We need a floor-standing cantilever sewing box on castors, for people who sew in an armchair and want thread, needles, scissors and buttons beside them.
We plan to sell 3,000 a year. A small woodworking factory will make it; it has one router and nobody to spare for fitting parts by hand.

1. At least 8 litres of storage in at least five compartments. One must take 250 mm shears lying flat.
2. Opened out, at least half of every compartment is clear from above. The box is then no longer than 950 mm, lids included.
3. Compartments stay level within 3 degrees as they move. They stay open, and stay shut, by themselves. So do the lids.
4. Opening one side with 0.5 kg in it takes no more than 15 N, wherever along the end the hand pulls.
5. Shut, it stands within 450 x 300 mm of floor, with the castors pointing any way. The lids are 400 to 530 mm above the floor, and the top of the carrying handle is at 500 to 650 mm.
6. Underneath there is room for our work basket, 320 x 170 x 170 mm and 3 kg when full.
7. The largest compartment carries 3 kg and each of the others 1 kg. One person lifts the whole box by its handle, fully loaded, basket included.
8. The empty box weighs no more than 4 kg.
9. It does not tip with 1 kg in the compartment that reaches furthest out and everything else empty.
10. A hand that presses on a shut lid, or leans on or pulls at the end of a compartment, with 50 N does no damage while someone holds the box.
11. It lives in heated rooms with dry winters and damp summers, and must not bind in either. It rolls in any direction on wood floors and carpet.

---

**What the loads come to**

Full, the box carries 3 kg in the largest compartment, 4 x 1 kg above and a 3 kg basket. With 3.3 kg of its own (stacks 1.7, base 0.5, stand, handle and castors 1.1) that is 13.3 kg, or 130 N. I take 200 N at the handle, to allow for a jerk. The other cases are 50 N from a hand, and 1 kg far outboard on an otherwise empty box.

**How many levels, and which way they open**

| Layout | Result | Verdict |
|---|---|---|
| Two levels, one pair of trays | In a 340 x 200 mm plan, 8 litres needs 69 mm of clear depth everywhere, for three compartments | Small things get buried |
| Three levels, two pairs of trays over a full-length base | Five compartments, 8.8 litres | Chosen |
| Four levels | Even at the shortest travel that half clears a tray, about 85 mm, it opens to some 945 mm | Uses all the length, and tips sooner |

The base is 324 mm long inside, so the shears lie flat. It is 63 mm high and the trays 55 mm. A divider splits each top tray.

**Links that lift, pass upright and drop**

Each face of a stack has one long link with three holes and two short links, all parallel, with holes 70 mm apart. They form two parallelograms, which keep both trays level. Shut, they lean 43° above level, and they swing 94°. The middle tray travels 2 x 70 x cos 43° = 102 mm and the top tray 205 mm. At upright the trays have risen 22 and 45 mm. Past it, weight carries them down onto the rim below, so the same rims stop the stack open and shut and no catch is needed.

The angle settles the pull. With a 0.3 kg middle tray, and a top tray of 0.5 kg holding 0.5 kg, the pull is (0.3 + 2 x 1.0)/2 x 9.81 x cot 43° = 12 N before friction. Links of 60 mm with the same travel would lie at 31° and need 18 N.

**Pivots in an 8 mm wall**

A wood screw as pivot either pinches its link or works loose. Instead, a sleeve nut is pressed through the wall from inside, and an M3 screw tightens on its end. The side play is then fixed: 11 barrel - 8 wall - 0.5 washer - 2 link = 0.5 mm. I estimate 0.42 mm after coatings, against 0.25 mm of likely scatter and 0.14 mm of swelling.

A 50 N lean on the end of an open top tray is 25 N a face. It acts 122 mm from the long link's pivot, where the links are 28 mm apart: 25 x 122/28 = 109 N on a short link. The long link's middle pivot sees about 250 N by estimate, or 250/(4 x 8) = 8 MPa in the wood.

Walls of 12 mm would bring the box to about 3.9 kg, almost the 4 kg limit, so they stay at 8.

**Lids without knuckles**

Each lid turns on two steel pins, 6 mm from its rounded outer edge. A square edge would reach √(6² + 5²) = 7.8 mm and strike the end wall, which is 6.75 mm away. At 111° the lid leans on that wall and stays there. Shut, it lies on a ledge at the inner end.

**A fixed handle that the trays must pass**

The uprights stand against the base, in line with the tray sides. Side play lets a raised stack lean, by estimate 3 mm at the middle tray and 6 to 7 mm at the top one. The inner faces are therefore hollowed 6 mm, with 5.2 mm at the foot of the middle trays. That leaves a section of 25 x 7 mm. Even with the bar's ends taken as clamped, 200 N x 200 mm/8 = 5 N·m over 204 mm³ is 25 MPa, about a quarter of beech's bending strength.

**Feet spread against tipping**

The legs splay 10° lengthwise, which puts the castor stems 169 mm from the middle. With the wheels trailing inward, the box tips about a line at 158 mm. Its 32 N gives 5.1 N·m, less about 1.5 for one open stack and lid. The top tray's load is 132 mm beyond the line: 3.6/0.132 = 27 N. Upright legs under the same rail would leave 13 N, close to the 10 N needed.

Each side frame is glued to the base over a lap 14 mm high and about 270 mm long. A 50 N side knock at the floor gives 50 x 302/(2 x 270 x 14²/6) = 0.9 MPa.

Four slats carry the basket. Above them are 196 mm of height, and 194 mm between the legs.

**Materials and processes**

| Pieces | Material | Process | What it asks |
|---|---|---|---|
| Walls | Beech | Planed strip, sawn, rebated and fingered on the router, drilled in jigs | One finger width; grain along the wall |
| Bottoms, dividers | 3 mm plywood | Routed or sawn from sheet | Bottoms with round corners to suit the rebates |
| Lids | 9 mm plywood | Routed, drilled in a jig | A gap all round |
| Links | S355 steel, 2 mm | Stamped, tumbled, zinc plated | 4.1 mm holes, two thicknesses across; one pitch |
| Uprights, top rails | Beech | Sawn, shaped on the router, bored | Wood left behind each bore |
| Legs, handle bar, cross rails, slats | Beech | Sawn, bored or drilled in jigs | Plain sections |
| Pulls, ledges | Beech | Cut off strip; pulls coved | One section along the length |

With 12,000 long and 24,000 short links a year, a die is worth having, and it keeps paired pitches alike. The one router has 31 pieces a box to cut, or 93,000 a year. Whether it has the hours is to be worked out; if not, some must be bought in ready cut. Fingers with 0.1 mm of play, and bottoms with 0.5 mm all round, are meant to go together unfitted. The wood is stained red-brown and lacquered, with glue faces left bare.

Bought: sleeve nuts, M3 screws, nylon washers, lid pins, lid labels, dowels, wood screws, nails, and 35 mm twin-wheel castors rated 25 kg.

**Order of assembly**

1. Glue up base and trays, the top ones with divider and ledge. Screw on the pulls.
2. Glue the side frames, each a rail, two legs and an upright. Nail the slats to the cross rails.
3. Close the frames on base, shelf and handle bar; glue and screw.
4. Lacquer stand, trays and lids apart.
5. Press in the sleeve nuts, stick a label inside each lid, then pin the lids.
6. Stack the trays; fit washers, links and screws.
7. Press in the castors.

**Check against the brief**

1. Storage: met; 8.8 litres, five compartments, 324 mm inside the longest.
2. Access: met; 59% of the base is clear (handle bar deducted) and 62% of a middle tray. Open length is about 850 mm.
3. Level and staying put: met on paper. Pitches matched to 0.3 mm plus pivot play give about 1.7° at the top tray. To be tested.
4. Pull: missed. It is about 13 N with friction at the centre, to be tested, but far off centre the trays skew and the links cock, which probably takes it past 15 N. Before release a steel shaft through the base must join the feet of each stack's two long links, so that both faces swing together. The model doesn't have it: how the shaft turns in the 8 mm walls and grips the 2 mm links is still to be worked out. One degree of slack in that grip lets one side of the top tray run 140 x tan 1° = 2.4 mm ahead. The pull is then to be measured at both corners of a tray.
5. Space: met; about 401 x 273 mm over swivelled castors, lids at 468.5 mm, handle at 574 mm.
6. Basket: met; 378 x 194 x 196 mm. Its 30 N bends the four slats at 30 x 323/8/(4 x 229) = 1.3 MPa, little for beech.
7. Contents and lifting: 30 N spread over the base bottom bends it at only about 1.4 MPa across its 184 mm, and 10 N a tray bottom at 0.7 MPa. Plywood takes about 10 MPa even across its face grain, so both are met. The handle sections suffice; the joints are to be tested at 200 N.
8. Mass: met, 3.3 kg; the two shafts would add 0.1 kg together if they are 6 mm thick and 220 mm long.
9. Tipping: met; by calculation it takes about 2.7 kg in the middle of the top tray, or 1.7 kg against its outer end.
10. 50 N from a hand: probably missed as modelled, and to be tested with the shafts of point 4. The 2 mm links have least in hand when the end of an open top tray is pulled sideways. Without the shafts they are probably too weak; their bending with shafts is to be worked out first, and the links thickened if it passes 355 MPa.
11. Damp and rolling: to be tested. The castors swivel freely. Scatter and swelling may take 0.39 of the links' 0.42 mm side play, so a tolerance on wall thickness must be set.

**Weak spots, all open**

- A hand tips the unheld box with 17 N on the end of an open top tray, or 14 N down on its open lid. The brief has someone hold the box against a hand, so a label inside each lid, in view when the lid is open, tells the user to keep hold of the handle. The buyer has yet to say if that is enough; the floor limit leaves 24 mm a side for wider feet.
- An open lid forced back levers on 6 mm: 25 N at its edge puts 290 N on each pin. I expect damage from 45 to 50 N. A stay must take that load off the pins.
- A top tray pushed shut hard to one side may brush an upright and need guiding. The uprights must be 2 mm thicker, and hollowed 8 mm.
- There are no brakes, so the user holds the handle or pulls both stacks at once. We must ask the buyer whether two castors should have brakes.
- Slats and pulls have nothing but their nails and screws to locate them, and a base side can go in with its inner face outward. Jigs must see to both.

design.py (build123d, millimetres) builds the pieces and their assembly, and ends with product, the parts list, where each made piece names the folder of its shop programs. Its other words: bodies: what moves as one, the first standing still; joins: how the copies of a body hold; joints: a tree, each at 0 in the pose drawn; stops: copies that meet at the end of a range; loops: pins that close a linkage; rolls: how it runs on the floor; order: each copy with the way it comes from, and how far; show: about six seconds of the product at work; along: threaded on before the wire is fixed; carries: the load of its use; yearly: how many are made in a year; spec: the ratings, loads, sizes and flows of such a product.

FILE: design.py
"""Cantilever sewing box of beech on a wheeled stand with a slatted shelf."""
from math import acos, atan2, cos, degrees, hypot, radians, sin, tan

from build123d import *


# Box
box_l, box_w, box_z = 340, 200, 295
base_h, tray_h, tray_l = 63, 55, 169
wall_t, wall_r = 8, 1
finger, finger_slot = 5.4, 5.5
base_slots, tray_slots = 5, 4
ply_t, ply_play = 3, 0.5  # plywood bottoms and dividers
rebate_w, rebate_h, rebate_r = 4, 3.3, 3.5  # the bottoms lie just within the walls' lower edges
middle_z = box_z + base_h
top_z = middle_z + tray_h
tray_x = (box_l - tray_l) / 2
inner_w = box_w - 2 * wall_t

# Lids and pulls
lid_t, lid_proud, lid_gap = 9, 0.5, 0.75
lid_r, heel_r = 1, 4
lid_l, lid_w = tray_l - 2 * (wall_t + lid_gap), inner_w - 2 * lid_gap
lid_seat = tray_h + lid_proud - lid_t
lid_ledge_w, lid_ledge_h, lid_ledge_l = 6, 12, lid_w  # the lid shuts on a ledge along the inner end wall
# The lid turns on two pins, which are driven through the side walls after lacquering
pin_d, pin_l, pin_seat, pin_hole = 3, 30, 2.9, 3.2
pin_sink = 1  # the sunk pins are stopped with wax, which is left out
pin_depth = pin_l + 1  # a pin can be punched on into the lid, which frees it
lid_tail, pin_drop = 6, 5  # from heel and top face to the pins; the round heel keeps out of the contents
pin_x, pin_z = lid_tail - lid_l / 2, lid_seat + lid_t - pin_drop
rim_x, rim_z = lid_tail + lid_gap + wall_r, tray_h - wall_r - pin_z  # from the pin to the middle of the rim's rounding
lid_swing = round(90 + degrees(acos((pin_drop + wall_r) / hypot(rim_x, rim_z)) - atan2(rim_z, rim_x)), 1)
divider_x, housing_depth, housing_w = 25, 3, ply_t + ply_play  # a divider in each top tray
divider_l, divider_h = inner_w + 2 * (housing_depth - ply_play), lid_seat - rebate_h - ply_play
pull_l, pull_w, pull_h, pull_r, pull_x = 32, 16, 13, 1.5, 55
cove_r, cove_depth, cove_z = 4, 2.5, 5
cove_x = pull_w / 2 - cove_depth + cove_r
label_l, label_w, label_t, label_x = 70, 40, 0.2, -25  # inside the lid, clear of divider and pull screw

# Linkage
link_pitch, link_angle = 70, 43  # the back has the same links as the front
link_w, link_r, link_hole = 10.5, 4, 4.1
link_t = 2  # only the links resist skewing when a tray is pulled by a corner, probably not enough without a shaft between their feet
pivot_x, pivot_z = 150, 45  # foot of the long link, from the middle of the base's lower edge
lower_offset, upper_offset = 59, 57  # the short links start this far inboard of it, and above it
# Each link turns on a threaded bush that is pressed through the wall from inside, over a nylon washer
bush_d, bush_l, bush_seat, bush_head_d, bush_head_t = 4, 11, 3.9, 8, 1
washer_d, washer_bore, washer_t = 9, 4.3, 0.5
# The screw is tightened on the bush, and leaves the link 0.5 of side play, so that a thick or damp wall doesn't pinch it
pivot_screw_d, pivot_screw_l, bush_thread_l = 3, 6, 8
run, rise = link_pitch * cos(radians(link_angle)), link_pitch * sin(radians(link_angle))
swing = 180 - 2 * link_angle
long_pivots = [(i * run - pivot_x, box_z + pivot_z + i * rise) for i in range(3)]
lower_pivots = [(x + lower_offset, z) for x, z in long_pivots[:2]]
upper_pivots = [(x, z + upper_offset) for x, z in long_pivots[:2]]
base_pivots = [long_pivots[0], lower_pivots[0]]
middle_pivots = [long_pivots[1], lower_pivots[1], upper_pivots[0]]
top_pivots = [long_pivots[2], upper_pivots[1]]

# Stand
castor_h, splay = 42, 10
leg_w, leg_t, frame_r = 27, 16, 2
rail_h, rail_lap, rail_ledge, rail_corner = 28, 14, 3, 4  # the base is glued into a rebate of the rail
foot_x = 169
rail_z = box_z + rail_lap - rail_h
leg_h = rail_z - castor_h
leg_l = leg_h / cos(radians(splay))
leg_top_x = foot_x - leg_h * tan(radians(splay))
rail_l = 2 * leg_top_x + leg_w / cos(radians(splay))
cross_l, cross_w, cross_h, cross_z = box_w - 2 * rail_ledge, leg_w, leg_t, 84
cross_x = foot_x - (cross_z - castor_h) * tan(radians(splay))
leg_screw_z = (cross_z - castor_h) / cos(radians(splay))
frame_y = (cross_l + leg_t) / 2
slat_l, slat_w, slat_t, slat_r, slat_pitch, slats = 378, 28, 7, 1.5, 54, 4
slat_ys = [(i - (slats - 1) / 2) * slat_pitch for i in range(slats)]

# Handle
handle_z = 574
upright_w, upright_t, upright_chamfer = 25, leg_t - rail_ledge, 2.5
upright_z = box_z + rail_lap
upright_l = handle_z - upright_z
scoop, scoop_r, scoop_from, scoop_to = 6, 50, 58, 206  # the inner face is hollowed, so that a skewed tray still passes
bar_l, bar_w, bar_h, bar_r, bar_z = box_w, 16, 22, 3, 550

# Fastenings
short_screw_l, pilot_3, clear_3, head_3 = 16, 2.1, 3.2, 6  # wood screws 3 x 16 in pulls and base
long_screw_l, pilot_4, clear_4, head_4 = 45, 2.8, 4.2, 8  # wood screws 4 x 45 through the legs
pilot_extra = 1
pilot_depth = short_screw_l - wall_t + pilot_extra
upright_screws = [(0, 28), (0, 43)]  # from inside the base, high enough for a screwdriver
dowel_d, dowel_l, dowel_pitch, dowel_hole = 6, 30, 11, 6.1  # two dowels to a joint
dowel_in_rail, dowel_in_upright, dowel_in_foot = 12, 10, 12
dowel_offsets = (-dowel_pitch / 2, dowel_pitch / 2)
nail_d, nail_l, nail_pilot = 1.6, 20, 1.3
nail_offset = 4.5  # the nails pass outboard of the cross rail screws
nail_x = cross_x + nail_offset

# Castors
wheel_d, castor_w, hood_w, castor_trail = 35, 29, 18, 11
castor_headings = (22, 55, 18, 40)
stem_d, socket_d, barb_d, socket_seat, socket_l, flange_t = 8, 9.5, 9.7, 9.5, 30, 1  # stem, and nylon socket with fine barbs
web_w, axle_d, castor_play = 6, 5, 0.2  # inside the hood

ON_FLOOR = (Align.CENTER, Align.CENTER, Align.MIN)
HANGING = (Align.CENTER, Align.CENTER, Align.MAX)


def side_notches(slots):
    """Lower and upper edge of each gap between the fingers of a side wall."""
    middles = [(2 * i + 1.5) * finger for i in range(slots)]
    return [(z - finger_slot / 2, z + finger_slot / 2) for z in middles]


def end_notches(slots, height):
    """The same for an end wall, whose first and last gaps are open."""
    gaps = [(low - finger, high - finger) for low, high in side_notches(slots + 1)]
    return gaps[:-1] + [(gaps[-1][0], height)]


def on_wall(pivots, x0, z0):
    """Pivots, measured from the middle of a wall's lower edge."""
    return [(x - x0, z - z0) for x, z in pivots]


base_holes = [(s * x, z) for x, z in on_wall(base_pivots, 0, box_z) for s in (1, -1)]
middle_holes = on_wall(middle_pivots, -tray_x, middle_z)
top_holes = on_wall(top_pivots, -tray_x, top_z)


def wall(length, height, notches, pivots=()):
    """A finger-jointed wall with a rebate for the bottom; its outer face is y = 0."""
    with BuildPart() as part:
        with BuildSketch(Plane.YZ):
            RectangleRounded(wall_t, height, wall_r, align=Align.MIN)
        extrude(amount=length / 2, both=True)
        with BuildSketch(Plane.XZ):
            for low, high in notches:
                with Locations((-length / 2, (low + high) / 2), (length / 2, (low + high) / 2)):
                    Rectangle(2 * wall_t, high - low)
        extrude(amount=-wall_t, mode=Mode.SUBTRACT)
        with BuildSketch():
            with Locations((0, 2 * wall_t - rebate_w)):
                RectangleRounded(length - 2 * (wall_t - rebate_w), 2 * wall_t, rebate_r)
        extrude(amount=rebate_h, mode=Mode.SUBTRACT)
        if pivots:
            with Locations(Plane.XZ), Locations(*pivots):
                Hole(bush_seat / 2)
    return part.part


def make_base_side():
    with BuildPart() as part:
        add(wall(box_l, base_h, side_notches(base_slots), base_holes))
        with Locations(*[Location((x, wall_t, z), (-90, 0, 0)) for x, z in upright_screws]):
            CounterSinkHole(clear_3 / 2, head_3 / 2, counter_sink_angle=90)
    return part.part


def make_base_end():
    return wall(box_w, base_h, end_notches(base_slots, base_h))


def make_tray_end():
    return wall(box_w, tray_h, end_notches(tray_slots, tray_h))


def middle_side(hand):
    return wall(tray_l, tray_h, side_notches(tray_slots), [(hand * x, z) for x, z in middle_holes])


def make_middle_side_left():
    return middle_side(1)


def make_middle_side_right():
    return middle_side(-1)


def top_side(hand):
    with BuildPart() as part:
        add(wall(tray_l, tray_h, side_notches(tray_slots), [(hand * x, z) for x, z in top_holes]))
        with BuildSketch(Plane.XZ.offset(-wall_t)):
            with Locations((hand * divider_x, lid_seat / 2)):
                SlotCenterToCenter(lid_seat, housing_w, rotation=90)
        extrude(amount=housing_depth, mode=Mode.SUBTRACT)
        with Locations(Location((hand * pin_x, wall_t, pin_z), (-90, 0, 0))):
            Hole(pin_seat / 2)
    return part.part


def make_top_side_left():
    return top_side(1)


def make_top_side_right():
    return top_side(-1)


def bottom_size(length):
    inset = wall_t - rebate_w + ply_play
    return length - 2 * inset, box_w - 2 * inset


def bottom(length):
    with BuildPart() as part:
        with BuildSketch():
            RectangleRounded(*bottom_size(length), rebate_r)
        extrude(amount=ply_t)
    return part.part


def make_base_bottom():
    return bottom(box_l)


def make_tray_bottom():
    return bottom(tray_l)


def make_divider():
    with BuildPart() as part:
        Box(ply_t, divider_l, divider_h, align=ON_FLOOR)
    return part.part


def make_lid_ledge():
    with BuildPart() as part:
        Box(lid_ledge_w, lid_ledge_l, lid_ledge_h, align=HANGING)
    return part.part


def make_lid():
    with BuildPart() as part:
        Box(lid_l, lid_w, lid_t, align=ON_FLOOR)
        fillet(part.edges().group_by(Axis.Z)[-1], lid_r)
        with BuildSketch(Plane.XZ) as profile:
            Rectangle(lid_l, lid_t, align=(Align.CENTER, Align.MIN))
            fillet(profile.vertices().group_by(Axis.X)[0], heel_r)
        extrude(amount=lid_w / 2, both=True, mode=Mode.INTERSECT)
        with Locations(*[Location((pin_x, s * lid_w / 2, lid_t - pin_drop), (-90 * s, 0, 0)) for s in (1, -1)]):
            Hole(pin_hole / 2, pin_depth)
        with Locations(Location((pull_x, 0, 0), (180, 0, 0))):
            CounterSinkHole(clear_3 / 2, head_3 / 2, counter_sink_angle=90)
    return part.part


def make_pull():
    with BuildPart() as part:
        with BuildSketch(Plane.XZ):
            RectangleRounded(pull_w, pull_h, pull_r, align=(Align.CENTER, Align.MIN))
            with Locations((-cove_x, cove_z), (cove_x, cove_z)):
                Circle(cove_r, mode=Mode.SUBTRACT)
        extrude(amount=pull_l / 2, both=True)
        Hole(pilot_3 / 2, short_screw_l - lid_t + pilot_extra)
    return part.part


def link(holes):
    span = (holes - 1) * link_pitch
    with BuildPart() as part:
        with BuildSketch():
            with Locations((span / 2, 0)):
                RectangleRounded(span + link_w, link_w, link_r)
                with GridLocations(link_pitch, 0, holes, 1):
                    Circle(link_hole / 2, mode=Mode.SUBTRACT)
        extrude(amount=link_t)
    return part.part


def make_long_link():
    return link(3)


def make_short_link():
    return link(2)


def make_upright():
    """The face that lies on the base is y = 0, the foot z = 0."""
    with BuildPart() as part:
        with BuildSketch():
            RectangleRounded(upright_w, upright_t, frame_r, align=(Align.CENTER, Align.MAX))
        extrude(amount=upright_l)
        with BuildSketch(Plane.YZ):
            with Locations((scoop_r - scoop, (scoop_from + scoop_to) / 2)):
                SlotCenterToCenter(scoop_to - scoop_from, 2 * scoop_r, rotation=90)
        extrude(amount=upright_w / 2, both=True, mode=Mode.SUBTRACT)
        with BuildSketch(Plane.XZ) as front:
            Rectangle(upright_w, upright_l, align=(Align.CENTER, Align.MIN))
            chamfer(front.vertices().group_by(Axis.Y)[-1], upright_chamfer)
        extrude(amount=upright_t, mode=Mode.INTERSECT)
        with BuildSketch(Plane.YZ):
            with Locations((0, upright_l), (-upright_t, upright_l)):
                RegularPolygon(upright_chamfer, 4)
        extrude(amount=upright_w / 2, both=True, mode=Mode.SUBTRACT)
        with Locations(*[Location((x, 0, z - rail_lap), (-90, 0, 0)) for x, z in upright_screws]):
            Hole(pilot_3 / 2, pilot_depth)
        with Locations(*[Location((0, 0, bar_z - upright_z + z), (-90, 0, 0)) for z in dowel_offsets]):
            Hole(dowel_hole / 2, dowel_in_upright)
        with Locations(*[(x, -upright_t / 2, 0) for x in dowel_offsets]):
            Hole(dowel_hole / 2, dowel_in_foot)
    return part.part


def make_handle_bar():
    with BuildPart() as part:
        with BuildSketch(Plane.XZ):
            RectangleRounded(bar_w, bar_h, bar_r)
        extrude(amount=bar_l / 2, both=True)
        with Locations(*[Location((0, s * bar_l / 2, z), (-90 * s, 0, 0)) for s in (1, -1) for z in dowel_offsets]):
            Hole(dowel_hole / 2, dowel_l - dowel_in_upright + pilot_extra)
    return part.part


# Where the dowels cross the rail's underside, along the legs
rail_dowels = [Location((s * (leg_top_x + x / cos(radians(splay))), 0, 0), (0, -s * splay, 0)) for s in (-1, 1) for x in dowel_offsets]
# Where they cross its top edge, under the upright
foot_dowels = [Pos(x, (upright_t - leg_t) / 2, rail_h) for x in dowel_offsets]


def make_top_rail():
    """The underside is z = 0; the rebate is on the +y side."""
    with BuildPart() as part:
        with BuildSketch(Plane.YZ):
            RectangleRounded(leg_t, rail_h, frame_r, align=(Align.CENTER, Align.MIN))
            with Locations((leg_t / 2, rail_h)):
                Rectangle(2 * rail_ledge, 2 * rail_lap, mode=Mode.SUBTRACT)
        extrude(amount=rail_l / 2, both=True)
        with BuildSketch(Plane.XZ) as front:
            Trapezoid(rail_l, rail_h, 90 - splay, align=(Align.CENTER, Align.MIN))
            fillet(front.vertices().group_by(Axis.Y)[-1], rail_corner)
        extrude(amount=leg_t / 2, both=True, mode=Mode.INTERSECT)
        with Locations(*rail_dowels):
            Hole(dowel_hole / 2, dowel_in_rail)
        with Locations(*foot_dowels):
            Hole(dowel_hole / 2, dowel_l - dowel_in_foot + pilot_extra)
    return part.part


def leg(hand):
    """Along z from the middle of its foot; the outer face is on the -y side."""
    foot = Plane.XY.rotated((0, -hand * splay, 0))
    with BuildPart() as part:
        with BuildSketch(Plane.XY.offset(-leg_w)):
            RectangleRounded(leg_w, leg_t, frame_r)
        extrude(amount=leg_l + 2 * leg_w)
        split(bisect_by=foot, keep=Keep.TOP)
        split(bisect_by=foot.offset(leg_h), keep=Keep.BOTTOM)
        with Locations(foot):
            Hole(socket_seat / 2, socket_l + pilot_extra)
        with Locations(*[(x, 0, leg_l + hand * x * tan(radians(splay))) for x in dowel_offsets]):
            Hole(dowel_hole / 2, dowel_l - dowel_in_rail + pilot_extra)
        with Locations(Location((0, -leg_t / 2, leg_screw_z), (90, 0, 0))):
            CounterSinkHole(clear_4 / 2, head_4 / 2, counter_sink_angle=90)
    return part.part


def make_leg_left():
    return leg(1)


def make_leg_right():
    return leg(-1)


def make_cross_rail():
    with BuildPart() as part:
        with BuildSketch(Plane.XZ):
            RectangleRounded(cross_w, cross_h, frame_r)
        extrude(amount=cross_l / 2, both=True)
        with Locations(*[Location((0, s * cross_l / 2, 0), (-90 * s, 0, 0)) for s in (1, -1)]):
            Hole(pilot_4 / 2, long_screw_l - leg_t + pilot_extra)
        with Locations(*[(-nail_offset, y, cross_h / 2) for y in slat_ys]):
            Hole(nail_pilot / 2, nail_l - slat_t)
    return part.part


def make_slat():
    with BuildPart() as part:
        with BuildSketch(Plane.YZ):
            RectangleRounded(slat_w, slat_t, slat_r, align=(Align.CENTER, Align.MIN))
        extrude(amount=slat_l / 2, both=True)
        with GridLocations(2 * nail_x, 0, 2, 1):
            Hole(nail_pilot / 2)
    return part.part


# Bought parts

def cross_recess(d, top):
    with BuildPart() as part:
        with Locations((0, 0, top)):
            Cone(d / 6, d / 2, d / 2, align=HANGING)
        with BuildSketch():
            Rectangle(d, d / 4)
            Rectangle(d / 4, d)
        extrude(amount=2 * d, both=True, mode=Mode.INTERSECT)
    return part.part


def wood_screw(d, length):
    with BuildPart() as part:
        with BuildSketch(Plane.XZ):
            Polygon((0, 0), (0, -length), (0.1, -length), (d / 2, 1.2 * d - length), (d / 2, -d / 2), (d, 0), align=None)
        revolve(axis=Axis.Z)
        add(cross_recess(d, 0), mode=Mode.SUBTRACT)
    return part.part


def make_short_screw():
    return wood_screw(3, short_screw_l)


def make_long_screw():
    return wood_screw(4, long_screw_l)


def make_pivot_screw():
    head_d, head_h = 5.6, 2.4
    with BuildPart() as part:
        Cylinder(head_d / 2, head_h, align=ON_FLOOR)
        fillet(part.edges().sort_by(Axis.Z)[-1], 1.2)
        Cylinder(pivot_screw_d / 2, pivot_screw_l, align=HANGING)
        add(cross_recess(pivot_screw_d, head_h), mode=Mode.SUBTRACT)
    return part.part


def make_pivot_bush():
    """A sleeve nut; its head bears on z = 0."""
    with BuildPart() as part:
        Cylinder(bush_head_d / 2, bush_head_t, align=HANGING)
        fillet(part.edges().sort_by(Axis.Z)[0], 0.8)
        Cylinder(bush_d / 2, bush_l, align=ON_FLOOR)
        with Locations((0, 0, bush_l)):
            Hole(pivot_screw_d / 2, bush_thread_l)
    return part.part


def make_pivot_washer():
    with BuildPart() as part:
        Cylinder(washer_d / 2, washer_t, align=ON_FLOOR)
        Hole(washer_bore / 2)
    return part.part


def pin(d, length):
    with BuildPart() as part:
        Cylinder(d / 2, length, align=ON_FLOOR)
        chamfer(part.edges().filter_by(GeomType.CIRCLE), d / 10)
    return part.part


def make_lid_pin():
    return pin(pin_d, pin_l)


def make_lid_label():
    with BuildPart() as part:
        Box(label_l, label_w, label_t, align=HANGING)
    return part.part


def make_dowel():
    return pin(dowel_d, dowel_l)


def make_nail():
    with BuildPart() as part:
        Cylinder(nail_d / 2, nail_l, align=HANGING)
        Cylinder(0.9 * nail_d, 0.3, align=ON_FLOOR)
    return part.part


axle = Plane.XZ.shift_origin((-castor_trail, 0, wheel_d / 2))


def make_castor_socket():
    with BuildPart() as part:
        Cylinder(socket_d / 2, socket_l, align=ON_FLOOR)
        Cylinder(7, flange_t, align=HANGING)
        with Locations(*[(0, 0, i * socket_l / 5) for i in range(1, 5)]):
            Cone(barb_d / 2, socket_d / 2, 0.5, align=ON_FLOOR)
        Hole((stem_d + castor_play) / 2)
    return part.part


def make_castor_hood():
    """The stem is on the z axis, the floor at z = 0."""
    with BuildPart() as part:
        with BuildSketch(axle):
            Circle(wheel_d / 2 + 1.5)
            with Locations((0, -6)):
                Rectangle(2 * wheel_d, wheel_d, align=(Align.CENTER, Align.MAX), mode=Mode.SUBTRACT)
        extrude(amount=hood_w / 2, both=True)
        with Locations((0, 0, castor_h - flange_t)):
            Cylinder(7, wheel_d / 2, align=HANGING)
            Cylinder(stem_d / 2, socket_l, align=ON_FLOOR)
        with BuildSketch(axle.offset(web_w / 2), axle.offset(-web_w / 2 - hood_w)):
            Circle(wheel_d / 2 + 0.5)
        extrude(amount=hood_w, mode=Mode.SUBTRACT)
        with Locations(axle):
            Hole((axle_d + castor_play) / 2)
    return part.part


def make_castor_wheels():
    with BuildPart() as part:
        with BuildSketch(axle.offset(web_w / 2 + castor_play)):
            Circle(wheel_d / 2)
        extrude(amount=(castor_w - web_w) / 2 - castor_play)
        chamfer(part.edges().sort_by(Axis.Y)[0], 3)
        with BuildSketch(axle.offset(castor_w / 2)):
            Circle(wheel_d / 2 - 5)
        extrude(amount=-1, mode=Mode.SUBTRACT)
        mirror(about=Plane.XZ)
        with Locations(axle):
            Cylinder(axle_d / 2, 2 * web_w)
    return part.part


# Places. Copy 1 is at the left or front; copy 2 is the same, half a turn about z.
halves = [Rot(0, 0, 0), Rot(0, 0, 180)]
faces = (-1, 1)


def twice(*places):
    return [half * place for half in halves for place in places]


def on_face(side, x, z, out):
    """On the front (-1) or back (1) of the box, with z pointing outward."""
    return Location((x, side * (box_w / 2 + out), z), (-90 * side, 0, 0))


def link_places(*feet):
    return twice(*[on_face(s, *foot, washer_t) * Rot(0, 0, -s * link_angle) for foot in feet for s in faces])


def pivot_places(out):
    return twice(*[on_face(s, *at, out) for at in base_pivots + middle_pivots + top_pivots for s in faces])


middle_at, top_at = Pos(-tray_x, 0, middle_z), Pos(-tray_x, 0, top_z)
lid_at = top_at * Pos(0, 0, lid_seat)
front, back = Pos(0, -box_w / 2, 0), halves[1] * Pos(0, -box_w / 2, 0)
tray_ends = [half * Location((-tray_l / 2, 0, 0), (0, 0, -90)) for half in halves]
floor_at = Pos(0, 0, rebate_h - ply_t)
rail_at = Pos(0, -frame_y, rail_z)
slat_z = cross_z + cross_h / 2
feet = [(s * foot_x, t * frame_y) for s in (-1, 1) for t in faces]
castors = [Location((x, y, 0), (0, 0, heading)) for (x, y), heading in zip(feet, castor_headings)]

if __name__ == "__main__":
    base_side, base_end, tray_end, tray_bottom = make_base_side(), make_base_end(), make_tray_end(), make_tray_bottom()
    middle_left, middle_right = make_middle_side_left(), make_middle_side_right()
    top_left, top_right, divider = make_top_side_left(), make_top_side_right(), make_divider()
    lid, pull, long_link, short_link = make_lid(), make_pull(), make_long_link(), make_short_link()
    upright, top_rail, cross_rail, slat = make_upright(), make_top_rail(), make_cross_rail(), make_slat()
    leg_left, leg_right, dowel, nail, lid_pin = make_leg_left(), make_leg_right(), make_dowel(), make_nail(), make_lid_pin()
    short_screw, long_screw, pivot_screw, bush = make_short_screw(), make_long_screw(), make_pivot_screw(), make_pivot_bush()
    lid_ledge, lid_label, washer = make_lid_ledge(), make_lid_label(), make_pivot_washer()

    socket, hood, wheels = make_castor_socket(), make_castor_hood(), make_castor_wheels()
    assembly = Compound(children=[
        *[p * base_side for p in twice(Pos(0, 0, box_z) * front)],  # Base side
        *[p * base_end for p in twice(Location((-box_l / 2, 0, box_z), (0, 0, -90)))],  # Base end
        Pos(0, 0, box_z) * floor_at * make_base_bottom(),  # Base bottom-1
        *[p * middle_left for p in twice(middle_at * front)],  # Middle side left
        *[p * middle_right for p in twice(middle_at * back)],  # Middle side right
        *[p * top_left for p in twice(top_at * front)],  # Top side left
        *[p * top_right for p in twice(top_at * back)],  # Top side right
        *[p * end * tray_end for p in twice(middle_at, top_at) for end in tray_ends],  # Tray end
        *[p * floor_at * tray_bottom for p in twice(middle_at, top_at)],  # Tray bottom

        *[p * divider for p in twice(top_at * Pos(divider_x, 0, rebate_h))],  # Divider
        *[p * lid_ledge for p in twice(lid_at * Pos(tray_l / 2 - wall_t - lid_ledge_w / 2, 0, 0))],  # Lid ledge
        *[p * lid for p in twice(lid_at)],  # Lid
        *[p * lid_pin for p in twice(*[on_face(s, pin_x - tray_x, top_z + pin_z, -pin_sink - pin_l) for s in faces])],  # Lid pin
        *[p * pull for p in twice(lid_at * Pos(pull_x, 0, lid_t))],  # Pull
        *[p * short_screw for p in twice(lid_at * Location((pull_x, 0, 0), (180, 0, 0)))],  # Pull screw
        *[p * lid_label for p in twice(lid_at * Pos(label_x, 0, 0))],  # Lid label
        *[p * long_link for p in link_places(long_pivots[0])],  # Long link
        *[p * short_link for p in link_places(lower_pivots[0], upper_pivots[0])],  # Short link
        *[p * bush for p in pivot_places(-wall_t)],  # Pivot bush
        *[p * washer for p in pivot_places(0)],  # Pivot washer
        *[p * pivot_screw for p in pivot_places(bush_l - wall_t)],  # Pivot screw
        *[p * upright for p in twice(Pos(0, 0, upright_z) * front)],  # Upright
        Pos(0, 0, bar_z) * make_handle_bar(),  # Handle bar-1
        *[p * dowel for p in twice(*[Location((0, -bar_l / 2 - dowel_in_upright, bar_z + z), (-90, 0, 0)) for z in dowel_offsets])],  # Handle dowel
        *[p * short_screw for p in twice(*[Location((x, -inner_w / 2, box_z + z), (-90, 0, 0)) for x, z in upright_screws])],  # Base screw
        *[p * top_rail for p in twice(rail_at)],  # Top rail
        *[p * at * Pos(0, 0, dowel_in_foot - dowel_l) * dowel for p in twice(rail_at) for at in foot_dowels],  # Upright dowel
        *[p * leg_left for p in twice(Location((-foot_x, -frame_y, castor_h), (0, splay, 0)))],  # Leg left
        *[p * leg_right for p in twice(Location((foot_x, -frame_y, castor_h), (0, -splay, 0)))],  # Leg right
        *[p * at * Pos(0, 0, dowel_in_rail - dowel_l) * dowel for p in twice(rail_at) for at in rail_dowels],  # Leg dowel
        *[p * cross_rail for p in twice(Pos(-cross_x, 0, cross_z))],  # Cross rail
        *[p * long_screw for p in twice(*[Location((s * cross_x, -frame_y - leg_t / 2, cross_z), (90, 0, 0)) for s in (-1, 1)])],  # Cross rail screw
        *[Pos(0, y, slat_z) * slat for y in slat_ys],  # Slat
        *[Pos(s * nail_x, y, slat_z + slat_t) * nail for y in slat_ys for s in (-1, 1)],  # Nail
        *[p * Pos(0, 0, castor_h) * socket for p in castors],  # Castor socket
        *[p * hood for p in castors],  # Castor hood
        *[p * wheels for p in castors],  # Castor wheels
    ])


def copies(name, *numbers):
    return [f"{name}-{n}" for n in numbers]


def share(name, k, count):
    """The copies of a piece that belong to half k."""
    return copies(name, *range((k - 1) * count + 1, k * count + 1))


def put(names, way=None, travel=30):
    return {"put": names, "from": way, "travel": travel} if way else {"put": names}


def glued(names, others):
    return [[a, b, "glue"] for a in names for b in others]


def shell(sides, ends, s, *inside):
    """The steps that glue up four walls, and then what goes in from below."""
    return [put(ends), put(sides[:1], [0, -s, 0]), put(sides[1:], [0, s, 0]), *[put(names, DOWN, 60) for names in inside]]


def bushed(names, s):
    """The steps that press the bushes of both faces through from inside."""
    return [{"put": names[i::2], "path": [[0, -s * face * 20, 0], [0, 0, 80]]} for i, face in enumerate(faces)]


UP, DOWN = [0, 0, 1], [0, 0, -1]
base_sides, base_ends = copies("Base side", 1, 2), copies("Base end", 1, 2)
bodies = {"frame": base_sides}
joins = glued(base_sides, base_ends) + glued(base_sides + base_ends, ["Base bottom-1"])
joints, loops, stops, groups, bush_steps, tray_steps, link_steps = [], [], [], [], [], [], []

# The two stacks of trays. The links swing past upright, so weight holds a stack both shut and open.
# Every link pivot turns through the same swing and no further; only the leading one carries the range
for k, s, stack in ((1, 1, "left"), (2, -1, "right")):
    axis, middle, top, lid_body = [0, -s, 0], f"{stack} middle tray", f"{stack} top tray", f"{stack} lid"
    middle_sides, top_sides = [f"Middle side left-{k}", f"Middle side right-{k}"], [f"Top side left-{k}", f"Top side right-{k}"]
    middle_ends, top_ends = share("Tray end", 2 * k - 1, 2), share("Tray end", 2 * k, 2)
    middle_floor, top_floor = [f"Tray bottom-{2 * k - 1}"], [f"Tray bottom-{2 * k}"]
    bushes, washers, screws = (share(f"Pivot {part}", k, 14) for part in ("bush", "washer", "screw"))
    longs, shorts, lid_pins = share("Long link", k, 2), share("Short link", k, 4), share("Lid pin", k, 2)
    divider_name, ledge_name = f"Divider-{k}", f"Lid ledge-{k}"
    bodies[middle] = middle_sides + middle_ends + middle_floor + bushes[4:10] + washers[4:10] + screws[4:10]
    bodies[top] = top_sides + top_ends + top_floor + [divider_name, ledge_name] + lid_pins + bushes[10:] + washers[10:] + screws[10:]
    bodies[lid_body] = [f"Lid-{k}", f"Pull-{k}", f"Pull screw-{k}", f"Lid label-{k}"]
    joins += glued(middle_sides, middle_ends) + glued(middle_sides + middle_ends, middle_floor)
    joins += glued(top_sides, top_ends) + glued(top_sides + top_ends + [divider_name], top_floor)
    joins += glued([ledge_name], top_ends[1:]) + glued([f"Pull-{k}", f"Lid label-{k}"], [f"Lid-{k}"])
    walls = 2 * base_sides[::s] + 3 * middle_sides + 2 * top_sides
    joins += [[name, side, "press"] for name, side in zip(bushes + lid_pins, walls + top_sides)]
    for i, face in enumerate(faces):
        y, where = s * face * (box_w / 2 + washer_t + link_t / 2), f"{stack} {'front' if s * face < 0 else 'back'}"
        long_at, lower_at, upper_at = ([[s * x, y, z] for x, z in row] for row in (long_pivots, lower_pivots, upper_pivots))
        long, lower, upper = (f"{where} {kind} link" for kind in ("long", "lower", "upper"))
        bodies.update({long: [longs[i]], lower: [shorts[i]], upper: [shorts[i + 2]]})
        if i == 0:
            joints += [{"name": f"{stack} stack", "type": "hinge", "on": "frame", "moves": long, "at": long_at[0], "axis": axis, "range": [0, swing]},
                       {"name": middle, "type": "hinge", "on": long, "moves": middle, "at": long_at[1], "axis": axis},
                       {"name": top, "type": "hinge", "on": long, "moves": top, "at": long_at[2], "axis": axis}]
        else:
            joints += [{"name": long, "type": "hinge", "on": "frame", "moves": long, "at": long_at[0], "axis": axis}]
            loops += [{"between": [long, middle], "at": long_at[1], "axis": axis}, {"between": [long, top], "at": long_at[2], "axis": axis}]
        joints += [{"name": lower, "type": "hinge", "on": "frame", "moves": lower, "at": lower_at[0], "axis": axis},
                   {"name": upper, "type": "hinge", "on": middle, "moves": upper, "at": upper_at[0], "axis": axis}]
        loops += [{"between": [lower, middle], "at": lower_at[1], "axis": axis}, {"between": [upper, top], "at": upper_at[1], "axis": axis}]
        way = [0, s * face, 0]
        link_steps += [put(washers[i::2], way), put([longs[i]] + shorts[i::2], way), put(screws[i::2], way)]
    joints += [{"name": lid_body, "type": "hinge", "on": top, "moves": lid_body, "at": [s * (pin_x - tray_x), 0, top_z + pin_z], "axis": axis, "range": [0, lid_swing]}]
    stops += [{"joint": f"{stack} stack", "at": end, "between": [middle_sides[0], f"Base side-{k}"]} for end in (0, swing)]
    stops += [{"joint": lid_body, "at": 0, "between": [f"Lid-{k}", ledge_name]}, {"joint": lid_body, "at": lid_swing, "between": [f"Lid-{k}", top_ends[0]]}]
    groups += [{"group": lid_body, "steps": [put([f"Lid-{k}"]), put([f"Pull-{k}"], UP), put([f"Pull screw-{k}"], DOWN), put([f"Lid label-{k}"], DOWN)]},
               {"group": middle, "steps": shell(middle_sides, middle_ends, s, middle_floor) + bushed(bushes[4:10], s)},
               {"group": top, "steps": [*shell(top_sides, top_ends, s, [divider_name], top_floor), put([ledge_name], UP), *bushed(bushes[10:], s),
                                        put([f"@{lid_body}"], UP), put(lid_pins[:1], [0, -s, 0]), put(lid_pins[1:], [0, s, 0])]}]
    bush_steps += bushed(bushes[:4], s)
    tray_steps += [put([f"@{middle}"], [-s, 0, 0], 200), put([f"@{top}"], [-s, 0, 0], 200)]

# Each side frame is a rail, two legs and an upright. The two close on base, shelf and handle bar.
screw_steps = []
for k, s in ((1, 1), (2, -1)):
    rail, post, leg_dowels = f"Top rail-{k}", f"Upright-{k}", share("Leg dowel", k, 4)
    post_dowels, bar_dowels = share("Upright dowel", k, 2), share("Handle dowel", k, 2)
    steps = [put([rail]), put(post_dowels, UP), put([post], UP), put(bar_dowels, [0, s, 0])]
    for name, hand, pair in ((f"Leg left-{k}", s, leg_dowels[:2]), (f"Leg right-{k}", -s, leg_dowels[2:])):
        way = [-hand * sin(radians(splay)), 0, -cos(radians(splay))]
        steps += [put(pair, way), put([name], way)]
        joins += glued(pair, [rail, name]) + glued([name], [rail])
    groups += [{"group": f"side frame {k}", "steps": steps}]
    screw_steps += [put(share("Cross rail screw", k, 2), [0, -s, 0], 60), {"put": share("Base screw", k, 2), "path": [[0, s * 30, 0], [0, 0, 100], [200, 0, 0]]}]
    joins += glued(post_dowels, [post, rail]) + glued(bar_dowels, [post, "Handle bar-1"])
    joins += glued([post], [rail, "Handle bar-1"]) + glued([rail, post], [f"Base side-{k}"])
all_slats, nails, cross_rails = share("Slat", 1, slats), share("Nail", 1, 2 * slats), copies("Cross rail", 1, 2)
joins += glued(all_slats, cross_rails)
joins += [[name, cross_rails[i % 2], "press"] for i, name in enumerate(nails)]  # hammered into undersize pilots
groups += [{"group": "shelf", "steps": [put(cross_rails), put(all_slats, UP), put(nails, UP)]},
           {"group": "base", "steps": shell(base_sides, base_ends, 1, ["Base bottom-1"])}]

# Castors
castor_steps = []
for n, place, leg_name in zip((1, 2, 3, 4), castors, ("Leg left-1", "Leg right-2", "Leg right-1", "Leg left-2")):
    bodies.update({f"castor {n}": [f"Castor hood-{n}"], f"wheels {n}": [f"Castor wheels-{n}"]})
    joins += [[f"Castor socket-{n}", leg_name, "press"]]  # only the barbs are oversize, and bite into the bore
    joints += [{"name": f"swivel {n}", "type": "hinge", "on": "frame", "moves": f"castor {n}", "at": place.position + Vector(0, 0, castor_h), "axis": UP},
               {"name": f"wheels {n}", "type": "hinge", "on": f"castor {n}", "moves": f"wheels {n}",
                "at": (place * axle.location).position, "axis": place.y_axis.direction}]
    castor_steps += [put([f"Castor {part}-{n}" for part in ("socket", "hood", "wheels")], DOWN)]

made = {"beech": ["Base side", "Base end", "Middle side left", "Middle side right", "Top side left", "Top side right", "Tray end", "Pull",
                  "Lid ledge", "Upright", "Handle bar", "Top rail", "Leg left", "Leg right", "Cross rail", "Slat"],
        "plywood": ["Base bottom", "Tray bottom", "Divider", "Lid"],
        "structural steel S355": ["Long link", "Short link"]}
stain = "cherry"  # a red-brown stain under satin lacquer, named by the wood of that tone
castor = {"bought": "twin-wheel castor 35 mm with barbed socket, 25 kg", "material": "PA6", "finish": "black plastic"}  # stem and axle are steel
beech_dowel = {"bought": f"beech dowel {dowel_d}x{dowel_l}", "material": "beech", "finish": "beech"}
product = {
    "name": "Cantilever sewing box on a wheeled stand",
    "yearly": 3000,
    "pieces": {
        **{name: {"folder": name.lower().replace(" ", "_"), "material": material, "finish": "zinc steel" if "link" in name else stain}
           for material, names in made.items() for name in names},
        "Pivot bush": {"bought": f"sleeve nut (binding post) M{pivot_screw_d}, knurled barrel {bush_d}x{bush_l}", "material": "cold-heading steel C10C", "finish": "zinc steel",
                       "threads": [{"male": False, "d": pivot_screw_d, "pitch": 0.5, "from": [0, 0, bush_l], "to": [0, 0, bush_l - bush_thread_l]}]},
        "Pivot washer": {"bought": f"nylon washer {washer_bore}x{washer_d}x{washer_t}", "material": "PA6", "finish": "white plastic"},
        "Lid pin": {"bought": f"ISO2338 {pin_d}x{pin_l}"},
        "Pull screw": {"bought": f"WOOD 3x{short_screw_l}"},
        "Lid label": {"bought": f"self-adhesive nylon label {label_l}x{label_w}, printed: Keep hold of the handle", "material": "PA6", "finish": "white plastic"},
        "Base screw": {"bought": f"WOOD 3x{short_screw_l}"},
        "Cross rail screw": {"bought": f"WOOD 4x{long_screw_l}", "finish": "zinc steel"},
        "Pivot screw": {"bought": f"ISO7045 M{pivot_screw_d}x{pivot_screw_l}", "finish": "zinc steel"},
        "Nail": {"bought": f"wire nail {nail_d}x{nail_l}", "material": "mild steel S235", "finish": "blackened steel"},
        "Handle dowel": beech_dowel, "Leg dowel": beech_dowel, "Upright dowel": beech_dowel,
        "Castor socket": castor, "Castor hood": castor, "Castor wheels": castor,
    },
    "bodies": bodies, "joins": joins, "joints": joints, "loops": loops, "stops": stops,
    "rolls": {"along": [1, 0, 0], "wheels": [[f"wheels {n}", f"Castor wheels-{n}"] for n in (1, 2, 3, 4)]},
    "order": [*groups, put(["@base"]), put(["@side frame 1"], [0, -1, 0]), put(["Handle bar-1"], [0, 1, 0]), put(["@shelf"], [0, 1, 0]),
              put(["@side frame 2"], [0, 1, 0]), *screw_steps, *bush_steps, *tray_steps, *link_steps, *castor_steps],
    "show": [{"move": {f"swivel {n}": -heading for n, heading in enumerate(castor_headings, 1)}, "seconds": 0.4},
             {"move": {"roll": 120}, "seconds": 0.8},
             {"move": {"left stack": swing, "right stack": swing}, "seconds": 1.5},
             {"move": {"left lid": lid_swing, "right lid": lid_swing}, "seconds": 1},
             {"move": {"left lid": 0, "right lid": 0}, "seconds": 1},
             {"move": {"left stack": 0, "right stack": 0}, "seconds": 1.5}],
    "carries": [{"on": ["Base bottom-1"], "newtons": 30}, {"on": all_slats, "newtons": 30}, {"on": share("Tray bottom", 1, 4), "newtons": 40}],
    "spec": {"size": [None, None, 570],
             "loads": [{"on": "Handle bar-1", "newtons": 200, "way": UP, "at": [0, 0, bar_z]},
                       {"on": "Lid-1", "newtons": 50, "way": DOWN, "at": [pull_x - tray_x, 0, top_z + tray_h]},
                       {"joint": "left lid", "newtons": 25},  # on the open lid's edge; the stand rolls or tips from 9 N there
                       {"joint": "left stack", "newtons": 50},
                       {"on": "Tray end-3", "newtons": 50, "way": [-1, 0, 0], "at": [-box_l / 2, 0, top_z + tray_h / 2]}]},
}
